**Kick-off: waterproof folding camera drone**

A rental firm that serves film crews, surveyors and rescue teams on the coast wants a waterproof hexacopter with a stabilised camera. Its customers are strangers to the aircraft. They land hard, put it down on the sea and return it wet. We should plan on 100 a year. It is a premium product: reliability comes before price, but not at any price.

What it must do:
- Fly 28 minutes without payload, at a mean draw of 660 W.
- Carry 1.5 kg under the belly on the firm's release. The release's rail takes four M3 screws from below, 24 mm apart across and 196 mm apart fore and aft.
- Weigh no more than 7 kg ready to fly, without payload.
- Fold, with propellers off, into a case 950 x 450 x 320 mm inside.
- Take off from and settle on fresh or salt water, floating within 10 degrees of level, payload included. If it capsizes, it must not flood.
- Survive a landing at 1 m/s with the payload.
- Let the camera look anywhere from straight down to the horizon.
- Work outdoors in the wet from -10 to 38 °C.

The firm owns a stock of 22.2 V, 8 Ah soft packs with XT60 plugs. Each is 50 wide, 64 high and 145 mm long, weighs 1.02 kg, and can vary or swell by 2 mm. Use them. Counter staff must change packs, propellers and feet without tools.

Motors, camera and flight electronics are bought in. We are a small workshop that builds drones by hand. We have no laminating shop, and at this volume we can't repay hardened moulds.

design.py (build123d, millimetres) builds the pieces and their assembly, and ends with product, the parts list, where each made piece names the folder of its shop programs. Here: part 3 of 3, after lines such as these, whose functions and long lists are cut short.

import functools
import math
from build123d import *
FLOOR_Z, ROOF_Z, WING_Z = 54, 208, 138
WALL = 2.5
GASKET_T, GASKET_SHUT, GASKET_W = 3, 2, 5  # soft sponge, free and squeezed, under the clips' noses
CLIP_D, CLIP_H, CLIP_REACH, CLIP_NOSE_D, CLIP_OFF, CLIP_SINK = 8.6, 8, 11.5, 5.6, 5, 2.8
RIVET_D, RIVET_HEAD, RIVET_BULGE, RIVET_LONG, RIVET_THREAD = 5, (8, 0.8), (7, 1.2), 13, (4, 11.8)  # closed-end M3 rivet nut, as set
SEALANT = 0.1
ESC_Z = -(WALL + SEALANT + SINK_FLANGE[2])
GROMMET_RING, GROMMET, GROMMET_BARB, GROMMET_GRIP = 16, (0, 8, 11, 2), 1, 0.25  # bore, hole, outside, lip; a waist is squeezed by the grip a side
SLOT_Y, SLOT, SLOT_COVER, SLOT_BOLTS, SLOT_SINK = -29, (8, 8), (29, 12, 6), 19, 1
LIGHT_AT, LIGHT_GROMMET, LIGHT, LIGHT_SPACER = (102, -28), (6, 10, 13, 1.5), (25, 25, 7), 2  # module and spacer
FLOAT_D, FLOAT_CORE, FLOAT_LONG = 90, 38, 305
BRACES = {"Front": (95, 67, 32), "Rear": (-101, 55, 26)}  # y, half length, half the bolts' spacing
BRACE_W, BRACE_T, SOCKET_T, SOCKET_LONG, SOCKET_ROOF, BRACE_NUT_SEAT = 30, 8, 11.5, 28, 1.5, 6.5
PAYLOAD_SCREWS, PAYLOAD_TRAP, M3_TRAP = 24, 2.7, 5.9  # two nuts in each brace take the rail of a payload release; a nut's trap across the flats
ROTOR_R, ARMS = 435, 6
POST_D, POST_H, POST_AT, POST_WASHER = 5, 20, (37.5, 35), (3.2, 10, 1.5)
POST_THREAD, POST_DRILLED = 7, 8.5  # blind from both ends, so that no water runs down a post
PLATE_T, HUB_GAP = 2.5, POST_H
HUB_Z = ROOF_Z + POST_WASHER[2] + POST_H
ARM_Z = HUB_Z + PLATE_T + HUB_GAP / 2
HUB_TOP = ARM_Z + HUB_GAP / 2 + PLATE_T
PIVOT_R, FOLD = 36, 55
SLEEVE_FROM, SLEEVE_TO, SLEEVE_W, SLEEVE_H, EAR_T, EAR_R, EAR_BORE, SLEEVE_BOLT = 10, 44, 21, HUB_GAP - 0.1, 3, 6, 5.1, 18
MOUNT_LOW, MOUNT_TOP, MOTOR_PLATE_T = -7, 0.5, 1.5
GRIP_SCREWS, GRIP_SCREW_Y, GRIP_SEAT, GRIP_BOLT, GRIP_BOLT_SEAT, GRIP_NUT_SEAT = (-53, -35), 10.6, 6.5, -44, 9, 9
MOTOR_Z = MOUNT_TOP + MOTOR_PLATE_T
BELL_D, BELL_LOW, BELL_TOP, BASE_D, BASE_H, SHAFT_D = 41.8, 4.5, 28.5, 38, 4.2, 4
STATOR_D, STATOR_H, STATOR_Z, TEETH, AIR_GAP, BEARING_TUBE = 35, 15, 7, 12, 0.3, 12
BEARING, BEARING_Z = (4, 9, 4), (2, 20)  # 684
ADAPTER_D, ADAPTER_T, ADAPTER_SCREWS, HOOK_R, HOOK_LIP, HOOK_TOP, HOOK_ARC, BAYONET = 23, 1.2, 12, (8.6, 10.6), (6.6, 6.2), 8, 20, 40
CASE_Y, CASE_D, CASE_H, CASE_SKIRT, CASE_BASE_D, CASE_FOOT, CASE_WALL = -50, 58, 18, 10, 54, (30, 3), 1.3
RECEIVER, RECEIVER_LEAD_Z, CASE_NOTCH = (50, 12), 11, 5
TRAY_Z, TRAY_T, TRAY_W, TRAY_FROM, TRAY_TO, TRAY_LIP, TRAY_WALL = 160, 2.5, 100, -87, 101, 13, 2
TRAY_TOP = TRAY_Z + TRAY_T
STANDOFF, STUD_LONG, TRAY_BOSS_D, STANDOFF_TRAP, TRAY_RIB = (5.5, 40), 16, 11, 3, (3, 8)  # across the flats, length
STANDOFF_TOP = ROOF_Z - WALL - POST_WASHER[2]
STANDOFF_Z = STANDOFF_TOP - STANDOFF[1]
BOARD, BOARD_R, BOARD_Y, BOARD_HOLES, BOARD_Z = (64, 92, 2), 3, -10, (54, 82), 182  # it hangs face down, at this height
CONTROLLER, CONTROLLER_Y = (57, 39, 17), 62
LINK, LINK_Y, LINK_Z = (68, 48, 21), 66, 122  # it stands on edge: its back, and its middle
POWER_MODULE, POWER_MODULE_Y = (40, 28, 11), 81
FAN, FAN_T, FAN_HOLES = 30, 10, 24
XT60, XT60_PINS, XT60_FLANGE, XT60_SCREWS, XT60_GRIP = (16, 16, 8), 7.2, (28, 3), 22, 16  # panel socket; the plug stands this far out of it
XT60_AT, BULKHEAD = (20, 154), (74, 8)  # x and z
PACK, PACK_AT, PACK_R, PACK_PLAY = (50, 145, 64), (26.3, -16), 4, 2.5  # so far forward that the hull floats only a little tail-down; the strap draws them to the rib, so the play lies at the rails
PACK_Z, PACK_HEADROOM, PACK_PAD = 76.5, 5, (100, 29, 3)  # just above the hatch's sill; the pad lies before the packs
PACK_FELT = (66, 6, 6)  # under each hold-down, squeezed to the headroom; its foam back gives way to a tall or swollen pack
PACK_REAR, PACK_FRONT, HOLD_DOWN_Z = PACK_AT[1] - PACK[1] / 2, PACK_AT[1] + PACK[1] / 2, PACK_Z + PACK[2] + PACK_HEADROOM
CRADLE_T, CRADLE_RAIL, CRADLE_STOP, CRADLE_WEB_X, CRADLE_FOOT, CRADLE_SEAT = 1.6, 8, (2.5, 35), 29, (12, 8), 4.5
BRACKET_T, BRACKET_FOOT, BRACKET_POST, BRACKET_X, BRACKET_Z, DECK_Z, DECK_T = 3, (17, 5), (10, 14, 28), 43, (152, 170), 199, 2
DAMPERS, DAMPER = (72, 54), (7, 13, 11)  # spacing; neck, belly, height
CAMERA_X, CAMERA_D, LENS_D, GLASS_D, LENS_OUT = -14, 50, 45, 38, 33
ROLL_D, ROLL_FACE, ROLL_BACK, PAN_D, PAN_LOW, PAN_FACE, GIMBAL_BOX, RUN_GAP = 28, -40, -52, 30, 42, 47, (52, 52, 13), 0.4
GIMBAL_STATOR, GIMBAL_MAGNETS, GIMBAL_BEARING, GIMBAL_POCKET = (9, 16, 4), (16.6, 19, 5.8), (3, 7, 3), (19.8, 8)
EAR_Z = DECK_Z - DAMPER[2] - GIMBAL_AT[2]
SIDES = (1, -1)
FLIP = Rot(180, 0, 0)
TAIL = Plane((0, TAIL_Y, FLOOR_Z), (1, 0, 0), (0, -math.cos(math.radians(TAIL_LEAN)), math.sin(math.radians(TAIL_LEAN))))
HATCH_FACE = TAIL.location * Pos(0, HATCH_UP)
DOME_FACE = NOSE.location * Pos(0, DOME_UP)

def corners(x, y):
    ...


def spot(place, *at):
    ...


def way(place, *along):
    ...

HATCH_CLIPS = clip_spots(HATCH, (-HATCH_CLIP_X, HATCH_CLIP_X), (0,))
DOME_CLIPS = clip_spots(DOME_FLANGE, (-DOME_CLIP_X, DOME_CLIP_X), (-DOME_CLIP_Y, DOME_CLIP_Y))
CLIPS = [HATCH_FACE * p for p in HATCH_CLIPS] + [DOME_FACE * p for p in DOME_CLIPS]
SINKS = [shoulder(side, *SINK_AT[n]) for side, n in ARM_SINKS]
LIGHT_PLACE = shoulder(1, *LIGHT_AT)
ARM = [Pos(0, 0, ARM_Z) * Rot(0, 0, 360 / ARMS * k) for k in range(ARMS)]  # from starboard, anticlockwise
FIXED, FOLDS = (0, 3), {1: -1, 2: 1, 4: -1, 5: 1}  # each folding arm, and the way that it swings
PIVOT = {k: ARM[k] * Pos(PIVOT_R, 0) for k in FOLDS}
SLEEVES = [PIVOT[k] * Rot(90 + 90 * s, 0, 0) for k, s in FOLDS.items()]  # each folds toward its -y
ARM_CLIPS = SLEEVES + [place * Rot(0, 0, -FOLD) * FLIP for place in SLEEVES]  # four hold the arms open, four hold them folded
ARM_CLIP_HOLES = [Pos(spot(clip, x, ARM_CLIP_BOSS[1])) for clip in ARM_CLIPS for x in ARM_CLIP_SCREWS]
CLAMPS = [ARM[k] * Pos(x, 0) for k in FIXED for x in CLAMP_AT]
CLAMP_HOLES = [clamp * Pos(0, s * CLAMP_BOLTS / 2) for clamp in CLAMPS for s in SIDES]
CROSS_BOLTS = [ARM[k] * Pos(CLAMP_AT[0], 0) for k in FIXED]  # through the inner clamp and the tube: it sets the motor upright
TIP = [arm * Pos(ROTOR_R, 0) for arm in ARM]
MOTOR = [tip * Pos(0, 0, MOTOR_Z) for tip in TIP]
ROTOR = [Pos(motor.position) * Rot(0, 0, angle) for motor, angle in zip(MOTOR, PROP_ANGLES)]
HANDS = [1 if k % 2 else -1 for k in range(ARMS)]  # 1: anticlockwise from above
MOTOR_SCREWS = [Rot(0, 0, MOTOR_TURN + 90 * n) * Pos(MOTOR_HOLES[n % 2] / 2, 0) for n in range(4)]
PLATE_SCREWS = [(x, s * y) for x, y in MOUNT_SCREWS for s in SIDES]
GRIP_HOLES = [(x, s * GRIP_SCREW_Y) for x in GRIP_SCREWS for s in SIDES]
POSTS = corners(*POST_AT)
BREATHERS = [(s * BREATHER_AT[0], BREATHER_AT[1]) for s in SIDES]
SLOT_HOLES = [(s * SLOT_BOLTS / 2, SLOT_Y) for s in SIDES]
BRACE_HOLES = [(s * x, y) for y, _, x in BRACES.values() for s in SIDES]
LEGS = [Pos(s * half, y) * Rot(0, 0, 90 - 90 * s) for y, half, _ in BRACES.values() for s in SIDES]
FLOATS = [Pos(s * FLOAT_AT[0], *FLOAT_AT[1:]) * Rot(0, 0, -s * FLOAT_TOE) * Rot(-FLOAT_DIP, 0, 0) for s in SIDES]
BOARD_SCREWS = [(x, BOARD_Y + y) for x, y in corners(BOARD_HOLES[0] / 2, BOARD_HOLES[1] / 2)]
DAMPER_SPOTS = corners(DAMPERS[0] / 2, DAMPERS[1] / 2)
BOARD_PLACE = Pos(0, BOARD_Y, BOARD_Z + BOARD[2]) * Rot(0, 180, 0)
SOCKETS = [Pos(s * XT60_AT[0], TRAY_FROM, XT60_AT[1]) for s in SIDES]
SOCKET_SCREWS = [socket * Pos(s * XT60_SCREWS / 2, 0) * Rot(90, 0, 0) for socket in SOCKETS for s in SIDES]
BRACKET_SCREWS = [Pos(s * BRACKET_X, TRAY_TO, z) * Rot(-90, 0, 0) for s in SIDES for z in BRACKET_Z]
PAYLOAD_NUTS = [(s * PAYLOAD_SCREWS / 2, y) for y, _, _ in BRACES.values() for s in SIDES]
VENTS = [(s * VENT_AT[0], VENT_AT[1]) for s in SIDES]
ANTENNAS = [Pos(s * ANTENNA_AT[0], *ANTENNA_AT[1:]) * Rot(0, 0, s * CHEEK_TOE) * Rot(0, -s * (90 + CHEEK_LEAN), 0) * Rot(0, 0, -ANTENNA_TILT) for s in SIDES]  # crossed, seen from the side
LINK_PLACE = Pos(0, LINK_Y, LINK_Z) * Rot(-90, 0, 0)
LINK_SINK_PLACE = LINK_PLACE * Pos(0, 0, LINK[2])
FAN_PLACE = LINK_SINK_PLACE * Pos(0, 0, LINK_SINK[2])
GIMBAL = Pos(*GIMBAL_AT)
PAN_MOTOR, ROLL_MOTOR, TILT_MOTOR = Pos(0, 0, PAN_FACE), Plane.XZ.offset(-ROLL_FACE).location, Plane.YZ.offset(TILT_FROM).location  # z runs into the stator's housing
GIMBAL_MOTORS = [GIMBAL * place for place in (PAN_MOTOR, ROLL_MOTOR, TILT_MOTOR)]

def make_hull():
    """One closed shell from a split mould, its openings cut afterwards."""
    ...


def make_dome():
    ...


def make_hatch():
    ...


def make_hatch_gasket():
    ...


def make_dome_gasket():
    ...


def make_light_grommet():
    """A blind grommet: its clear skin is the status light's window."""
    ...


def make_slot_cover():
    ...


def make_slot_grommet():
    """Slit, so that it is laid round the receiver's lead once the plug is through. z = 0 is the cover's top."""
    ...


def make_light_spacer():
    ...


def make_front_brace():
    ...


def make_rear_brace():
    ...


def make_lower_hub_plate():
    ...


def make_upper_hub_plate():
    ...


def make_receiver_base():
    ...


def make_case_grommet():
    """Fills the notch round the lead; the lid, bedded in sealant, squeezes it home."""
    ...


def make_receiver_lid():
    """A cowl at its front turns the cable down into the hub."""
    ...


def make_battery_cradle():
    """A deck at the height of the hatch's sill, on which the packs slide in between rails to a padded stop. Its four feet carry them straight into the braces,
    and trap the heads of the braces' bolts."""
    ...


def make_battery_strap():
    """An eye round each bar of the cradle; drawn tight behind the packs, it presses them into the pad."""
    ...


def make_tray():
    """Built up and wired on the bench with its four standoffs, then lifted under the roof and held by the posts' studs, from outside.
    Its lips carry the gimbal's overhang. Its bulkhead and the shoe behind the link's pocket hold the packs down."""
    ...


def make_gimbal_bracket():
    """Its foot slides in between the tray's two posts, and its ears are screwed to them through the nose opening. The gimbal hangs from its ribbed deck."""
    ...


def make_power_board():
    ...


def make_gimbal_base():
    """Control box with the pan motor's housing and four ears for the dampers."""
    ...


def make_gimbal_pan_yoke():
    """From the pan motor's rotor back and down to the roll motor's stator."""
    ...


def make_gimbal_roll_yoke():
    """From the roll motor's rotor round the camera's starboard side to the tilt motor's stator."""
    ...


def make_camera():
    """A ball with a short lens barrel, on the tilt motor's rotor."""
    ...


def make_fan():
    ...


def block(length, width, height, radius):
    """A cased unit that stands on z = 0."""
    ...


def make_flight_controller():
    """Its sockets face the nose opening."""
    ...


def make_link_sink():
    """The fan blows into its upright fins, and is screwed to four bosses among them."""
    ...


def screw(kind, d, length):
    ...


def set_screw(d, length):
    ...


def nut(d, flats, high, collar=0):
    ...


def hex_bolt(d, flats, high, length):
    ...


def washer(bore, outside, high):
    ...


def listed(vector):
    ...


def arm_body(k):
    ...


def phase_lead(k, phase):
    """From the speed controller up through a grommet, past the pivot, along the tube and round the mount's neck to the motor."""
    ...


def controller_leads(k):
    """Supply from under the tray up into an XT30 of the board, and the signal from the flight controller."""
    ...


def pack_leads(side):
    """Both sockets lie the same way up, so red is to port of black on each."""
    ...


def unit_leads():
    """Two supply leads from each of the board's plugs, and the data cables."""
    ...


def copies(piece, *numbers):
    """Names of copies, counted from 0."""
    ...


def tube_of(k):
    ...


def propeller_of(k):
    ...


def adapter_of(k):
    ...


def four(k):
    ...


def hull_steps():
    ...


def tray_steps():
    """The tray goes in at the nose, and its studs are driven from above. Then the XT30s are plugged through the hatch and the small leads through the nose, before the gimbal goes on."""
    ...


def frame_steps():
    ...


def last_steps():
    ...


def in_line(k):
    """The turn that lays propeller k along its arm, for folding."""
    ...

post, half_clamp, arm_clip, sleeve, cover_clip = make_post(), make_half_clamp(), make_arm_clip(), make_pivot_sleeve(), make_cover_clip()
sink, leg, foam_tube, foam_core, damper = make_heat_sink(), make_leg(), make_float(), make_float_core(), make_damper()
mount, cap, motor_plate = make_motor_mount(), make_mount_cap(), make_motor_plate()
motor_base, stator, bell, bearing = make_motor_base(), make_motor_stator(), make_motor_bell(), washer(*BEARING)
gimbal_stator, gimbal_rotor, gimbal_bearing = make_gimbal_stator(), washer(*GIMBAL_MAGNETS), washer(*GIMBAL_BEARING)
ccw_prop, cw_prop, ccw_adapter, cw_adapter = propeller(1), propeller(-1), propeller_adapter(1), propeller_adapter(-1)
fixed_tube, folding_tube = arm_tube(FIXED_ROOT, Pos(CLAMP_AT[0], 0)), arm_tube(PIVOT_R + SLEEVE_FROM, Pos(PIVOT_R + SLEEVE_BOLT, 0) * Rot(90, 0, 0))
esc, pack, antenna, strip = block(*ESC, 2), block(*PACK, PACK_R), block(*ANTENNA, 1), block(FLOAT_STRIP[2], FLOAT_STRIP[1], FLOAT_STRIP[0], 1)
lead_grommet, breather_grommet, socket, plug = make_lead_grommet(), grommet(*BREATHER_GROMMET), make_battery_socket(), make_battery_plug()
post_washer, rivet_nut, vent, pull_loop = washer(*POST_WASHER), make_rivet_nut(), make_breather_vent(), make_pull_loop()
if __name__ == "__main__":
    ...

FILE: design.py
    m3_nut, m25_nut, payload_nut, standoff = nut(3, 5.5, 2.4, 4), nut(2.5, 5, 2, 2.75), nut(3, 5.5, 2.4), nut(3, *STANDOFF)
    plain_nut, stud, tray_screw = nut(2.5, 5, 2), set_screw(3, STUD_LONG), screw("ISO7380", 3, 10)
    clip_screw, brace_bolt, post_screw = screw("ISO4762", 3, 16), hex_bolt(3, 5.5, 2, 20), screw("ISO10642", 3, 8)
    pivot_screw, motor_screw, adapter_screw = screw("ISO7380", 3, 8), screw("ISO7380", 3, 5), screw("ISO7380", 2.5, 4)
    clamp_bolt, tube_bolt, mount_bolt, slot_bolt = screw("ISO4762", 2.5, 30), screw("ISO7380", 2.5, 25), screw("ISO7380", 2.5, 20), screw("ISO7380", 3, 16)
    tapper, long_tapper, grip_screw, plate_screw = screw("TAPPING", 2.9, 9.5), screw("TAPPING", 2.9, 16), screw("TAPPING", 2.2, 13), screw("TAPPING", 2.2, 6.5)
    socket_screw, felt = screw("TAPPING", 2.2, 9.5), block(*PACK_FELT, 2)
    skin = HUB_GAP / 2 + PLATE_T  # from the arms' axis to the outside of a hub plate
    both = (Pos(), FLIP)  # above the arms' axis, and below it
    across = Rot(-90, 0, 0)

    assembly = Compound(children=[
        Pos() * make_hull(),  # Hull-1
        HATCH_FACE * make_hatch_gasket(),  # Hatch gasket-1
        DOME_FACE * make_dome_gasket(),  # Dome gasket-1
        HATCH_FACE * Pos(0, 0, GASKET_SHUT) * make_hatch(),  # Hatch-1
        DOME_FACE * Pos(0, 0, GASKET_SHUT) * make_dome(),  # Dome-1
        *[place * cover_clip for place in CLIPS],  # Cover clip
        *[place * Pos(0, 0, CLIP_H - CLIP_SINK) * clip_screw for place in CLIPS],  # Clip screw
        *[place * rivet_nut for place in CLIPS],  # Clip nut
        *[place * sink for place in SINKS],  # Heat sink
        *[place * Pos(0, 0, ESC_Z) * FLIP * esc for place in SINKS],  # Speed controller
        *[arm * Pos(GROMMET_RING, 0, ROOF_Z - ARM_Z) * lead_grommet for arm in ARM],  # Lead grommet
        *[Pos(x, y, ROOF_Z) * breather_grommet for x, y in BREATHERS],  # Breather grommet
        Pos(0, SLOT_Y, ROOF_Z) * make_slot_cover(),  # Slot cover-1
        Pos(0, SLOT_Y, ROOF_Z + SLOT_COVER[2]) * make_slot_grommet(),  # Slot grommet-1
        *[Pos(x, y, ROOF_Z + SLOT_COVER[2] - SLOT_SINK) * slot_bolt for x, y in SLOT_HOLES],  # Slot bolt
        *[Pos(x, y, ROOF_Z) * rivet_nut for x, y in SLOT_HOLES],  # Slot nut
        LIGHT_PLACE * make_light_grommet(),  # Light grommet-1
        LIGHT_PLACE * Pos(0, 0, -WALL - SEALANT) * make_light_spacer(),  # Light spacer-1
        LIGHT_PLACE * Pos(0, 0, -WALL - SEALANT - LIGHT_SPACER) * FLIP * block(*LIGHT, 3),  # Status light-1
        *[place * foam_tube for place in FLOATS],  # Float
        *[place * foam_core for place in FLOATS],  # Float core
        *[place * Pos(-s * (FLOAT_D / 2 - 0.6), -8, 2) * Rot(0, -90 * s, 0) * strip for s, place in zip(SIDES, FLOATS)],  # Float strip
        Pos(0, BRACES["Front"][0], FLOOR_Z) * make_front_brace(),  # Front brace-1
        Pos(0, BRACES["Rear"][0], FLOOR_Z) * make_rear_brace(),  # Rear brace-1
        *[Pos(x, y, FLOOR_Z - PAYLOAD_TRAP) * payload_nut for x, y in PAYLOAD_NUTS],  # Payload nut
        *[Pos(x, y, FLOOR_Z + WALL + CRADLE_SEAT) * brace_bolt for x, y in BRACE_HOLES],  # Brace bolt
        *[Pos(x, y, FLOOR_Z - BRACE_NUT_SEAT) * FLIP * m3_nut for x, y in BRACE_HOLES],  # Brace nut
        *[place * leg for place in LEGS],  # Leg
        *[Pos(x, y, z) * post_washer for z in (STANDOFF_TOP, ROOF_Z) for x, y in POSTS],  # Post washer
        *[Pos(x, y, ROOF_Z - WALL / 2 + STUD_LONG / 2) * stud for x, y in POSTS],  # Post stud
        *[Pos(x, y, STANDOFF_Z) * standoff for x, y in POSTS],  # Standoff
        *[Pos(x, y, HUB_Z - POST_H) * post for x, y in POSTS],  # Post
        *[Pos(x, y, HUB_Z + PLATE_T) * post_screw for x, y in POSTS],  # Post screw
        Pos(0, 0, HUB_Z) * make_lower_hub_plate(),  # Lower hub plate-1
        *[Pos(x, y, HUB_Z) * vent for x, y in VENTS],  # Breather vent
        Pos(0, 0, HUB_TOP - PLATE_T) * make_upper_hub_plate(),  # Upper hub plate-1
        *[place * Pos(0, 0, -POST_H / 2) * post for place in PIVOT.values()],  # Pivot post
        *[place * half * Pos(0, 0, skin) * pivot_screw for half in both for place in PIVOT.values()],  # Pivot screw
        *[place * sleeve for place in SLEEVES],  # Pivot sleeve
        *[place * Pos(SLEEVE_BOLT, -SLEEVE_W / 2) * across * FLIP * tube_bolt for place in SLEEVES],  # Sleeve bolt
        *[place * Pos(SLEEVE_BOLT, SLEEVE_W / 2) * across * m25_nut for place in SLEEVES],  # Sleeve nut
        *[place * arm_clip for place in ARM_CLIPS],  # Arm clip
        *[place * half * Pos(0, 0, skin) * tapper for half in both for place in ARM_CLIP_HOLES],  # Arm clip screw
        *[place * half * Plane.YZ.location * half_clamp for half in both for place in CLAMPS],  # Half clamp
        *[place * Pos(0, 0, skin) * clamp_bolt for place in CLAMP_HOLES + CROSS_BOLTS],  # Clamp bolt
        *[place * FLIP * Pos(0, 0, skin) * m25_nut for place in CLAMP_HOLES + CROSS_BOLTS],  # Clamp nut
        *[ARM[k] * fixed_tube for k in FIXED],  # Fixed arm tube
        *[ARM[k] * folding_tube for k in FOLDS],  # Folding arm tube
        *[tip * mount for tip in TIP],  # Motor mount
        *[tip * cap for tip in TIP],  # Mount cap
        *[tip * Pos(x, y, GRIP_SEAT) * grip_screw for tip in TIP for x, y in GRIP_HOLES],  # Mount screw
        *[tip * Pos(GRIP_BOLT, 0, GRIP_BOLT_SEAT) * mount_bolt for tip in TIP],  # Mount bolt
        *[tip * Pos(GRIP_BOLT, 0, -GRIP_NUT_SEAT) * FLIP * plain_nut for tip in TIP],  # Mount nut
        *[tip * Pos(0, 0, MOUNT_TOP) * motor_plate for tip in TIP],  # Motor plate
        *[tip * Pos(x, y, MOTOR_Z) * plate_screw for tip in TIP for x, y in PLATE_SCREWS],  # Plate screw
        *[tip * hole * Pos(0, 0, MOUNT_TOP) * FLIP * motor_screw for tip in TIP for hole in MOTOR_SCREWS],  # Motor screw
        *[place * motor_base for place in MOTOR],  # Motor base
        *[place * stator for place in MOTOR],  # Motor stator
        *[place * Pos(0, 0, z) * bearing for place in MOTOR for z in BEARING_Z],  # Motor bearing
        *[place * bell for place in ROTOR],  # Motor rotor
        *[place * Pos(0, 0, BELL_TOP) * cw_adapter for place in ROTOR[0::2]],  # Propeller adapter CW

        *[place * Pos(0, 0, BELL_TOP) * ccw_adapter for place in ROTOR[1::2]],  # Propeller adapter CCW
        *[place * Pos(s * ADAPTER_SCREWS / 2, 0, BELL_TOP + ADAPTER_T) * adapter_screw for place in ROTOR for s in SIDES],  # Adapter screw
        *[place * Pos(0, 0, BELL_TOP) * cw_prop for place in ROTOR[0::2]],  # Propeller CW
        *[place * Pos(0, 0, BELL_TOP) * ccw_prop for place in ROTOR[1::2]],  # Propeller CCW
        Pos(0, CASE_Y, HUB_TOP) * make_receiver_base(),  # Receiver base-1
        Pos(0, CASE_Y, HUB_TOP) * make_case_grommet(),  # Case grommet-1
        Pos(0, CASE_Y, HUB_TOP) * make_receiver_lid(),  # Receiver lid-1
        Pos(0, CASE_Y, HUB_TOP + CASE_FOOT[1] + CASE_WALL) * washer(0, *RECEIVER),  # Satellite receiver-1
        Pos() * make_tray(),  # Tray-1
        *[Pos(x, y, TRAY_Z) * FLIP * tray_screw for x, y in POSTS],  # Tray screw
        BOARD_PLACE * make_power_board(),  # Power board-1
        *[Pos(x, y, BOARD_Z + BOARD[2]) * tapper for x, y in BOARD_SCREWS],  # Board screw
        Pos(0, CONTROLLER_Y, TRAY_TOP) * make_flight_controller(),  # Flight controller-1
        Pos(0, POWER_MODULE_Y, TRAY_Z) * FLIP * block(*POWER_MODULE, 3),  # Power module-1
        LINK_PLACE * block(*LINK, 4),  # Video link-1
        LINK_SINK_PLACE * make_link_sink(),  # Link sink-1
        FAN_PLACE * make_fan(),  # Fan-1
        *[FAN_PLACE * Pos(x, y, FAN_T) * long_tapper for x, y in corners(FAN_HOLES / 2, FAN_HOLES / 2)],  # Fan screw
        *[place * antenna for place in ANTENNAS],  # Link antenna
        *[place * socket for place in SOCKETS],  # Battery socket
        *[place * Pos(0, 0, XT60_FLANGE[1]) * socket_screw for place in SOCKET_SCREWS],  # Socket screw
        *[place * Pos(0, -XT60_FLANGE[1]) * plug for place in SOCKETS],  # Battery plug
        Pos() * make_battery_cradle(),  # Battery cradle-1
        Pos(0, PACK_FRONT + PACK_PAD[2], PACK_Z + CRADLE_STOP[1] - PACK_PAD[1] / 2) * Rot(90, 0, 0) * block(*PACK_PAD, 1),  # Battery pad-1
        *[Pos(s * PACK_AT[0], PACK_AT[1], PACK_Z) * pack for s in SIDES],  # Battery
        *[Pos(s * PACK_AT[0], PACK_REAR, PACK_Z + 2) * pull_loop for s in SIDES],  # Pull loop
        *[Pos(0, y, HOLD_DOWN_Z) * FLIP * felt for y in (TRAY_FROM + BULKHEAD[1] - PACK_FELT[1] / 2, PACK_FRONT - PACK_FELT[1])],  # Battery felt
        Pos() * make_battery_strap(),  # Battery strap-1
        Pos() * make_gimbal_bracket(),  # Gimbal bracket-1
        *[place * Pos(0, 0, BRACKET_T) * long_tapper for place in BRACKET_SCREWS],  # Bracket screw
        *[GIMBAL * Pos(x, y, EAR_Z + DAMPER[2] / 2) * damper for x, y in DAMPER_SPOTS],  # Damper
        GIMBAL * make_gimbal_base(),  # Gimbal base-1
        GIMBAL * make_gimbal_pan_yoke(),  # Gimbal pan yoke-1
        GIMBAL * make_gimbal_roll_yoke(),  # Gimbal roll yoke-1
        *[place * Pos(0, 0, 1.4) * gimbal_stator for place in GIMBAL_MOTORS],  # Gimbal stator
        *[place * Pos(0, 0, -RUN_GAP) * gimbal_rotor for place in GIMBAL_MOTORS],  # Gimbal rotor
        *[place * Pos(0, 0, z) * gimbal_bearing for place in GIMBAL_MOTORS for z in (0.2, GIMBAL_POCKET[1] - GIMBAL_BEARING[2] - 0.5)],  # Gimbal bearing
        GIMBAL * make_camera(),  # Camera-1
        GIMBAL * Pos(CAMERA_X, LENS_OUT - 4) * across * washer(0, GLASS_D, 3),  # Camera lens-1
    ])

    def made(folder, material, finish):
        return {"folder": folder, "material": material, "finish": finish}

    def unit(name, material, finish, grams, **more):
        return {"bought": name, "material": material, "finish": finish, "grams": grams, **more}

    def standard(name, finish="blackened steel"):
        return {"bought": name, "material": "stainless steel 316", "finish": finish}

    def tapped(d, pitch, places, low, high):
        return [{"male": False, "d": d, "pitch": pitch, "from": listed(spot(place, 0, 0, low)), "to": listed(spot(place, 0, 0, high))} for place in places]

    def hinge(name, on, moves, place, axis=(0, 0, 1), **more):
        return {"name": name, "type": "hinge", "on": on, "moves": moves, "at": listed(place.position), "axis": listed(way(place, *axis)), **more}

    BLACK, ANODISED, FOAM = "#1d1d20 plastic", "#1b1b1e anodised", "#2a2826 plastic"
    MOTOR_NAME = "brushless outrunner motor 3515, 350 rpm/V, 24 V, 25 A"
    GIMBAL_NAME = "three-axis gimbal, each axis a brushless motor with encoder, and 4K camera, 12 V 9 W"
    post_threads = tapped(3, 0.5, [Pos()], 0, POST_THREAD) + tapped(3, 0.5, [Pos()], POST_H, POST_H - POST_THREAD)
    standoff_threads = tapped(3, 0.5, [Pos()], 0, 8) + tapped(3, 0.5, [Pos()], STANDOFF[1], STANDOFF[1] - 8)
    rivet = unit("closed-end rivet nut M3, flat head, for a 5 hole and a grip of 1.5 to 3.5", "stainless steel 316", "blackened steel", 1.3, set=True,
                 threads=tapped(3, 0.5, [Pos()], -RIVET_THREAD[0], -RIVET_THREAD[1]))
    rivets = copies("Clip nut", *range(len(CLIPS))) + copies("Slot nut", 0, 1)
    clip_names = [f"hatch clip {n + 1}" for n in range(len(HATCH_CLIPS))] + [f"dome clip {n + 1}" for n in range(len(DOME_CLIPS))]
    every = range(ARMS)

    def tip_copies(k):
        return [*(f"{piece}-{k + 1}" for piece in ("Motor mount", "Mount cap", "Mount bolt", "Mount nut", "Motor plate", "Motor base", "Motor stator")),
                *copies("Motor bearing", 2 * k, 2 * k + 1), *(name for piece in ("Mount screw", "Plate screw", "Motor screw") for name in copies(piece, *four(k)))]

    product = {
        "name": "Waterproof folding hexacopter camera drone",
        "yearly": 100,
        "pieces": {
            "Hull": {**made("hull", "PA6", "white paint"), "inside": "#2a292c paint"},
            "Hatch": made("hatch", "PA12", BLACK),
            "Dome": made("dome", "acrylic", "clear"),
            "Hatch gasket": made("hatch_gasket", "foam", BLACK),
            "Dome gasket": made("dome_gasket", "foam", BLACK),
            "Cover clip": made("cover_clip", "PA12", BLACK),
            "Heat sink": made("heat_sink", "aluminium 6063-T6", ANODISED),
            "Slot cover": made("slot_cover", "PA12", BLACK),
            "Light spacer": made("light_spacer", "PA12", BLACK),
            "Float": made("float", "foam", FOAM),  # closed-cell polyethylene of 30 kg/m3, as is its core: 48 and 10 g
            "Float core": made("float_core", "foam", "#333030 plastic"),
            "Front brace": made("front_brace", "PA12", BLACK),
            "Rear brace": made("rear_brace", "PA12", BLACK),
            "Leg": made("leg", "PA12", BLACK),
            "Post": {**made("post", "aluminium 6061-T6", ANODISED), "threads": post_threads},
            "Pivot post": {**made("post", "aluminium 6061-T6", ANODISED), "threads": post_threads},
            "Lower hub plate": made("lower_hub_plate", "carbon fibre", "#454243 plastic"),
            "Upper hub plate": made("upper_hub_plate", "carbon fibre", "#454243 plastic"),
            "Half clamp": made("half_clamp", "aluminium 6061-T6", ANODISED),
            "Pivot sleeve": made("pivot_sleeve", "PA12", BLACK),
            "Arm clip": {**made("arm_clip", "PA12", BLACK), "flexible": True},  # only its two jaws bend, by 0.7 as a bead passes
            "Motor mount": made("motor_mount", "PA12", BLACK),
            "Mount cap": made("mount_cap", "PA12", BLACK),
            "Motor plate": made("motor_plate", "carbon fibre", "#454243 plastic"),
            "Receiver base": made("receiver_base", "PA12", BLACK),
            "Receiver lid": made("receiver_lid", "PA12", BLACK),
            "Battery cradle": made("battery_cradle", "PA12", BLACK),
            "Tray": made("tray", "PA12", BLACK),
            "Gimbal bracket": made("gimbal_bracket", "PA12", BLACK),
            "Power board": {"folder": "power_board", "material": "FR4"},
            "Fixed arm tube": unit("carbon fibre tube 16 x 14 x 375", "carbon fibre", "#454243 plastic", 28),
            "Folding arm tube": unit("carbon fibre tube 16 x 14 x 359", "carbon fibre", "#454243 plastic", 27),
            "Motor base": unit(MOTOR_NAME, "aluminium 6061-T6", ANODISED, 12, threads=tapped(3, 0.5, MOTOR_SCREWS, 0, BASE_H)),
            "Motor stator": unit(MOTOR_NAME, "copper", "copper", 76),
            "Motor bearing": unit(MOTOR_NAME, "stainless steel 420", "stainless steel 304", 1),
            "Motor rotor": unit(MOTOR_NAME, "aluminium 6061-T6", ANODISED, 50, threads=tapped(2.5, 0.45, [Pos(s * ADAPTER_SCREWS / 2, 0) for s in SIDES], BELL_TOP, BELL_TOP - 3)),
            "Propeller adapter CW": unit("quick-release bayonet adapter for 3515 motor, CW", "PA6-GF30", BLACK, 1),
            "Propeller adapter CCW": unit("quick-release bayonet adapter for 3515 motor, CCW", "PA6-GF30", BLACK, 1),
            "Propeller CW": unit("quick-release propeller 16 x 5.4 inch CW", "PA6-GF30", "#5a5a5e plastic", 28),
            "Propeller CCW": unit("quick-release propeller 16 x 5.4 inch CCW", "PA6-GF30", "#5a5a5e plastic", 28),
            "Speed controller": unit("brushless speed controller ESC 6S 26 V 30 A", "ABS", BLACK, 20),
            "Flight controller": unit("flight controller with IMU and barometer, 5 V 3 W", "aluminium 6061-T6", "dark grey paint", 46),
            "Power module": unit("power module 3S to 12S, 5 V 3 A out", "aluminium 6061-T6", "dark grey paint", 30),
            "Video link": unit("2.4 GHz video and control radio link, air unit, 12 V 8 W", "aluminium 6061-T6", "dark grey paint", 70),
            "Link sink": unit("finned heat sink 49 x 44 x 8 for a 30 mm fan, with thermal adhesive", "aluminium 6063-T6", ANODISED, 19),
            "Link antenna": unit("2.4 GHz flat dipole antenna, self-adhesive", "ABS", BLACK, 2),
            "Satellite receiver": unit("GNSS receiver and compass module 5 V", "ABS", BLACK, 30),
            "Status light": unit("LED status light module 5 V", "ABS", BLACK, 10),
            "Fan": unit("fan 30 x 30 x 10, 24 V 1.2 W", "PBT-GF30", BLACK, 8),
            "Battery": unit("lithium polymer battery pack 6S 22.2 V 8 Ah with balance lead", "PVC", "#26262b plastic", 1020),
            "Battery socket": unit("XT60 panel socket 60 A, flanged", "PA6", "#e0b400 plastic", 5),
            "Battery plug": unit("XT60 plug 60 A with sheath", "PA6", "#e0b400 plastic", 5),
            "Gimbal base": unit(GIMBAL_NAME, "aluminium A380", ANODISED, 78),
            "Gimbal pan yoke": unit(GIMBAL_NAME, "aluminium A380", "dark grey paint", 31),
            "Gimbal roll yoke": unit(GIMBAL_NAME, "aluminium A380", "#8b8a90 paint", 26),
            "Gimbal stator": unit(GIMBAL_NAME, "copper", "copper", 5),
            "Gimbal rotor": unit(GIMBAL_NAME, "mild steel S235", "zinc steel", 3),
            "Gimbal bearing": unit(GIMBAL_NAME, "stainless steel 420", "stainless steel 304", 0.5),
            "Camera": unit(GIMBAL_NAME, "aluminium A380", "#dcdce0 paint", 57),
            "Camera lens": unit(GIMBAL_NAME, "glass", "#3c3a40 plastic", 8),
            "Damper": unit("gimbal damper ball 13 x 18", "silicone", "#a0a0a0 rubber", 1.5),
            "Lead grommet": unit("three-lead rubber grommet 3 x 1.9, for an 8 hole in a 2.5 panel", "rubber EPDM", "black rubber", 0.5),
            "Breather grommet": unit("rubber grommet 3 x 6 for 2.5 panel", "rubber EPDM", "black rubber", 0.4),
            "Breather vent": unit("press-in vent for a 5 hole and a 3 x 2 tube, open bore 1.2, with a drip skirt", "acetal (POM)", BLACK, 0.3),
            "Slot grommet": unit("slit rubber grommet for a 3 cable and an 8 hole", "rubber EPDM", "black rubber", 0.4),
            "Case grommet": unit("slit rubber U-grommet for a 3 cable and a 5 notch", "rubber EPDM", "black rubber", 0.1),
            "Light grommet": unit("clear blind grommet 10 for 2.5 panel", "silicone", "clear", 0.7),
            "Float strip": unit("self-adhesive hook-and-loop pair 25 x 180", "fabric", BLACK, 4),
            "Battery pad": unit("self-adhesive foam pad 100 x 29 x 3", "foam", BLACK, 1),
            "Battery felt": unit("self-adhesive felt-faced strip of soft open-cell foam 66 x 6 x 6", "foam", BLACK, 0.2),
            "Battery strap": unit("hook-and-loop cinch strap 20 x 300", "fabric", BLACK, 5),
            "Pull loop": unit("self-adhesive webbing pull loop 12 wide", "fabric", BLACK, 1),
            "Post washer": unit("spacer washer 3.2 x 10 x 1.5, anodised", "aluminium 6061-T6", ANODISED, 0.3),
            "Standoff": unit("hexagon standoff M3 x 40, tapped at both ends, anodised", "aluminium 6061-T6", ANODISED, 2.3, threads=standoff_threads),
            "Clip screw": standard("ISO4762 M3x16, thread lock", "stainless steel 304"),
            "Clip nut": rivet,
            "Slot bolt": standard("ISO7380 M3x16, thread lock"),
            "Slot nut": rivet,
            "Brace bolt": standard("ISO4017 M3x20"),
            "Brace nut": standard("ISO10511 M3"),
            "Payload nut": standard("ISO4032 M3"),
            "Post stud": standard("ISO4026 M3x16, thread lock"),
            "Post screw": standard("ISO10642 M3x8, thread lock"),
            "Tray screw": standard("ISO7380 M3x10, thread lock"),
            "Pivot screw": standard("ISO7380 M3x8, thread lock"),
            "Sleeve bolt": standard("ISO7380 M2.5x25"),
            "Sleeve nut": standard("ISO10511 M2.5"),
            "Arm clip screw": standard("TAPPING 2.9x9.5"),
            "Clamp bolt": standard("ISO4762 M2.5x30"),
            "Clamp nut": standard("ISO10511 M2.5"),
            "Mount screw": standard("TAPPING 2.2x13"),
            "Mount bolt": standard("ISO7380 M2.5x20"),
            "Mount nut": standard("ISO4032 M2.5, thread lock"),
            "Plate screw": standard("TAPPING 2.2x6.5"),
            "Motor screw": standard("ISO7380 M3x5, thread lock"),
            "Adapter screw": standard("ISO7380 M2.5x4, thread lock"),
            "Board screw": standard("TAPPING 2.9x9.5"),
            "Socket screw": standard("TAPPING 2.2x9.5"),
            "Bracket screw": standard("TAPPING 2.9x16"),
            "Fan screw": standard("TAPPING 2.9x16"),
        },
        "bodies": {
            "frame": ["Hull-1"],  # the dome, legs, floats and packs count as frame, though they come off by hand
            **{arm_body(k): [tube_of(k), *(f"{piece}-{n + 1}" for piece in ("Pivot sleeve", "Sleeve bolt", "Sleeve nut")), *tip_copies(k)] for n, k in enumerate(FOLDS)},
            **{f"rotor {k + 1}": [f"Motor rotor-{k + 1}", adapter_of(k), *copies("Adapter screw", 2 * k, 2 * k + 1), propeller_of(k)] for k in every},
            "pan yoke": ["Gimbal pan yoke-1", "Gimbal rotor-1", "Gimbal stator-2", *copies("Gimbal bearing", 2, 3)],
            "roll yoke": ["Gimbal roll yoke-1", "Gimbal rotor-2", "Gimbal stator-3", *copies("Gimbal bearing", 4, 5)],
            "camera": ["Camera-1", "Camera lens-1", "Gimbal rotor-3"],
            "hatch": ["Hatch-1"],
            **{name: copies("Cover clip", n) for n, name in enumerate(clip_names)},
        },
        "joins": [
            # Marine sealant, foam tape, and the adhesive backs of gaskets and hook-and-loop.
            *[[name, "Hull-1", "glue"] for name in ["Hatch gasket-1", "Dome gasket-1", "Light spacer-1", "Battery cradle-1", "Front brace-1", "Rear brace-1", "Slot cover-1", *copies("Heat sink", *every),
                                                    *copies("Float strip", 0, 1), *copies("Link antenna", 0, 1), *copies("Post washer", *range(8)), *rivets]],
            *[[name, "Hull-1", "stake"] for name in rivets],
            *[[name, "Battery cradle-1", "glue"] for name in ["Battery pad-1", *copies("Brace bolt", *range(4))]],
            *[[f"{piece}-{n + 1}", f"Post washer-{n + first}", "glue"] for piece, first in (("Standoff", 1), ("Post", 5)) for n in range(4)],
            *[[f"Speed controller-{k + 1}", f"Heat sink-{k + 1}", "glue"] for k in every],
            *[[f"{a}-{n}", f"{b}-{n}", "glue"] for a, b in (("Float core", "Float"), ("Float strip", "Float")) for n in (1, 2)],
            *[[f"Pull loop-{n}", f"Battery-{n}", "glue"] for n in (1, 2)],
            ["Battery strap-1", "Battery cradle-1", "tie"],
            *[[name, "Tray-1", "glue"] for name in ("Flight controller-1", "Power module-1", "Video link-1", "Battery felt-1", "Battery felt-2")],
            ["Link sink-1", "Video link-1", "glue"], ["Status light-1", "Light spacer-1", "glue"],
            *[[name, "Receiver base-1", "glue"] for name in ("Upper hub plate-1", "Satellite receiver-1", "Case grommet-1", "Receiver lid-1")],
            *[[name, "Hull-1", "press"] for name in copies("Lead grommet", *every)], ["Slot grommet-1", "Slot cover-1", "press"],
            *[[name, "Lower hub plate-1", "press"] for name in copies("Breather vent", 0, 1)],
            *[[f"Battery plug-{n}", f"Battery socket-{n}", "press"] for n in (1, 2)],  # held by the spring of their contacts, and unplugged by hand
            *[[f"Leg-{n + 1}", ("Front brace-1", "Rear brace-1")[n // 2], "snap"] for n in range(4)],
            *[[propeller_of(k), adapter_of(k), "snap"] for k in every],
            *[[f"Motor mount-{k + 1}", tube_of(k), "clamp"] for k in every],
            *[[f"Pivot sleeve-{n + 1}", tube_of(k), "glue"] for n, k in enumerate(FOLDS)],  # epoxy
            *[[f"Half clamp-{n + 1}", f"Fixed arm tube-{n // 2 + 1}", "clamp"] for n in range(4)],
        ],
        "joints": [
            # One clip holds an arm open and a second holds it folded, each with about 4 N m (2.5 without friction), at 1.2 % strain.
            *[hinge(f"fold {k + 1}", "frame", arm_body(k), PIVOT[k], range=sorted((0, s * FOLD)), holds_by=[f"Arm clip-{n + 1}", f"Pivot sleeve-{n + 1}"],
                    after={f"rotor {j + 1}": in_line(j) for j in (k, (k + s) % ARMS)}) for n, (k, s) in enumerate(FOLDS.items())],
            *[hinge(f"rotor {k + 1}", arm_body(k), f"rotor {k + 1}", MOTOR[k] * Pos(0, 0, STATOR_Z + STATOR_H / 2)) for k in every],
            hinge("gimbal pan", "frame", "pan yoke", GIMBAL * PAN_MOTOR, range=[-320, 320]),
            hinge("gimbal roll", "pan yoke", "roll yoke", GIMBAL * ROLL_MOTOR, (0, 0, -1), range=[-30, 30]),
            hinge("gimbal tilt", "roll yoke", "camera", GIMBAL * TILT_MOTOR, range=[-90, 30]),
            *[hinge(name, "frame", name, place, holds_by=[f"Cover clip-{n + 1}", f"Clip screw-{n + 1}"]) for n, (name, place) in enumerate(zip(clip_names, CLIPS))],
            {"name": "hatch", "type": "slide", "on": "frame", "moves": "hatch", "at": listed(HATCH_FACE.position), "axis": listed(TAIL.z_dir), "range": [0, 40], "comes_out": True,
             "after": {name: 90 for name in clip_names[:len(HATCH_CLIPS)]}, "holds_by": "hand"},  # shut, its six clips hold it; turned aside, they let the hand lift it off
        ],
        "stops": [{"joint": f"fold {k + 1}", "at": at, "between": [f"Pivot sleeve-{n + 1}", f"Arm clip-{n + first}"]} for n, (k, s) in enumerate(FOLDS.items()) for at, first in ((0, 1), (s * FOLD, 5))],
        "drives": [
            *[{"joint": f"rotor {k + 1}", "by": [f"Motor stator-{k + 1}", f"Motor rotor-{k + 1}"], "rated": 0.38, "peak": 0.68, "speed": 46800} for k in every],
            {"joint": "gimbal pan", "by": ["Gimbal stator-1", "Gimbal rotor-1"], "rated": 0.025, "peak": 0.05, "speed": 180},
            {"joint": "gimbal roll", "by": ["Gimbal stator-2", "Gimbal rotor-2"], "rated": 0.025, "peak": 0.05, "speed": 120},
            {"joint": "gimbal tilt", "by": ["Gimbal stator-3", "Gimbal rotor-3"], "rated": 0.025, "peak": 0.05, "speed": 120},
        ],
        "tools": [{"on": "Hull-1", "at": [0, 0, FLOOR_Z], "payload_kg": 1.5}],  # the payload hangs here from an optional release, whose rail is screwed to the braces' four nuts; it is not fitted
        "balances": True,
        # Pack rail: two 6S packs in parallel, 22.2 V (25.2 full), 30 A in hover and 120 A for seconds, by XT60 plugs and 12 AWG leads to a 60 A fuse each on the power board.
        #   The packs have no protection board: the flight controller reads their voltage and lands before they are empty, and they are charged outside, as a pair, on a balance charger.
        #   Six speed controllers, 20 A each at full thrust: a 25 A fuse, two 16 AWG leads from an XT30 on the board, a signal cable from the flight controller, three 18 AWG leads to the motor.
        #   The power module (3 A fuse) and the fan (50 mA, 0.5 A fuse), each on a two-pin JST XH plug.
        # 12 V rails: a 2 A fuse and a 2 A converter for the video link (0.7 A, two antennas), and the same for gimbal and camera (0.75 A), whose three drivers and encoders are inside it.
        #   Each on a three-pin JST PH plug, which doesn't enter a socket of the pack rail.
        # 5 V rail: the power module, 3 A. Flight controller (gyros, accelerometers, barometer), and through it the satellite receiver and the status light.
        # Stopping: a stick command or the failsafe, by way of the link; the XT60 plugs isolate the packs. No brakes, and no button on the aircraft.
        "cables": [*[phase_lead(k, phase) for k in every for phase in range(3)], *[lead for k in every for lead in controller_leads(k)],
                   *[lead for s in SIDES for lead in pack_leads(s)], *unit_leads()],
        "order": hull_steps() + tray_steps() + frame_steps() + last_steps(),
        "show": [{"move": {f"rotor {k + 1}": in_line(k) for k in every}, "seconds": 0.4},
                 *[{"move": {f"fold {k + 1}": s * angle for k, s in FOLDS.items()}, "seconds": 1} for angle in (FOLD, 0)],
                 *[{"move": {**{f"rotor {k + 1}": HANDS[k] * 540 * (n + 1) for k in every}, **dict(zip(("gimbal pan", "gimbal roll", "gimbal tilt"), look))}, "seconds": 1.1, "steady": True}
                   for n, look in enumerate(((0, 0, -90), (40, 15, -20), (-40, -15, 15), (0, 0, 0)))]],
        "spec": {"grams": 5850, "volts": 22.2, "watts": 670, "run_hours": 0.47, "use": "outdoor, wet", "celsius": [-10, 38], "rpm": 3700},
    }
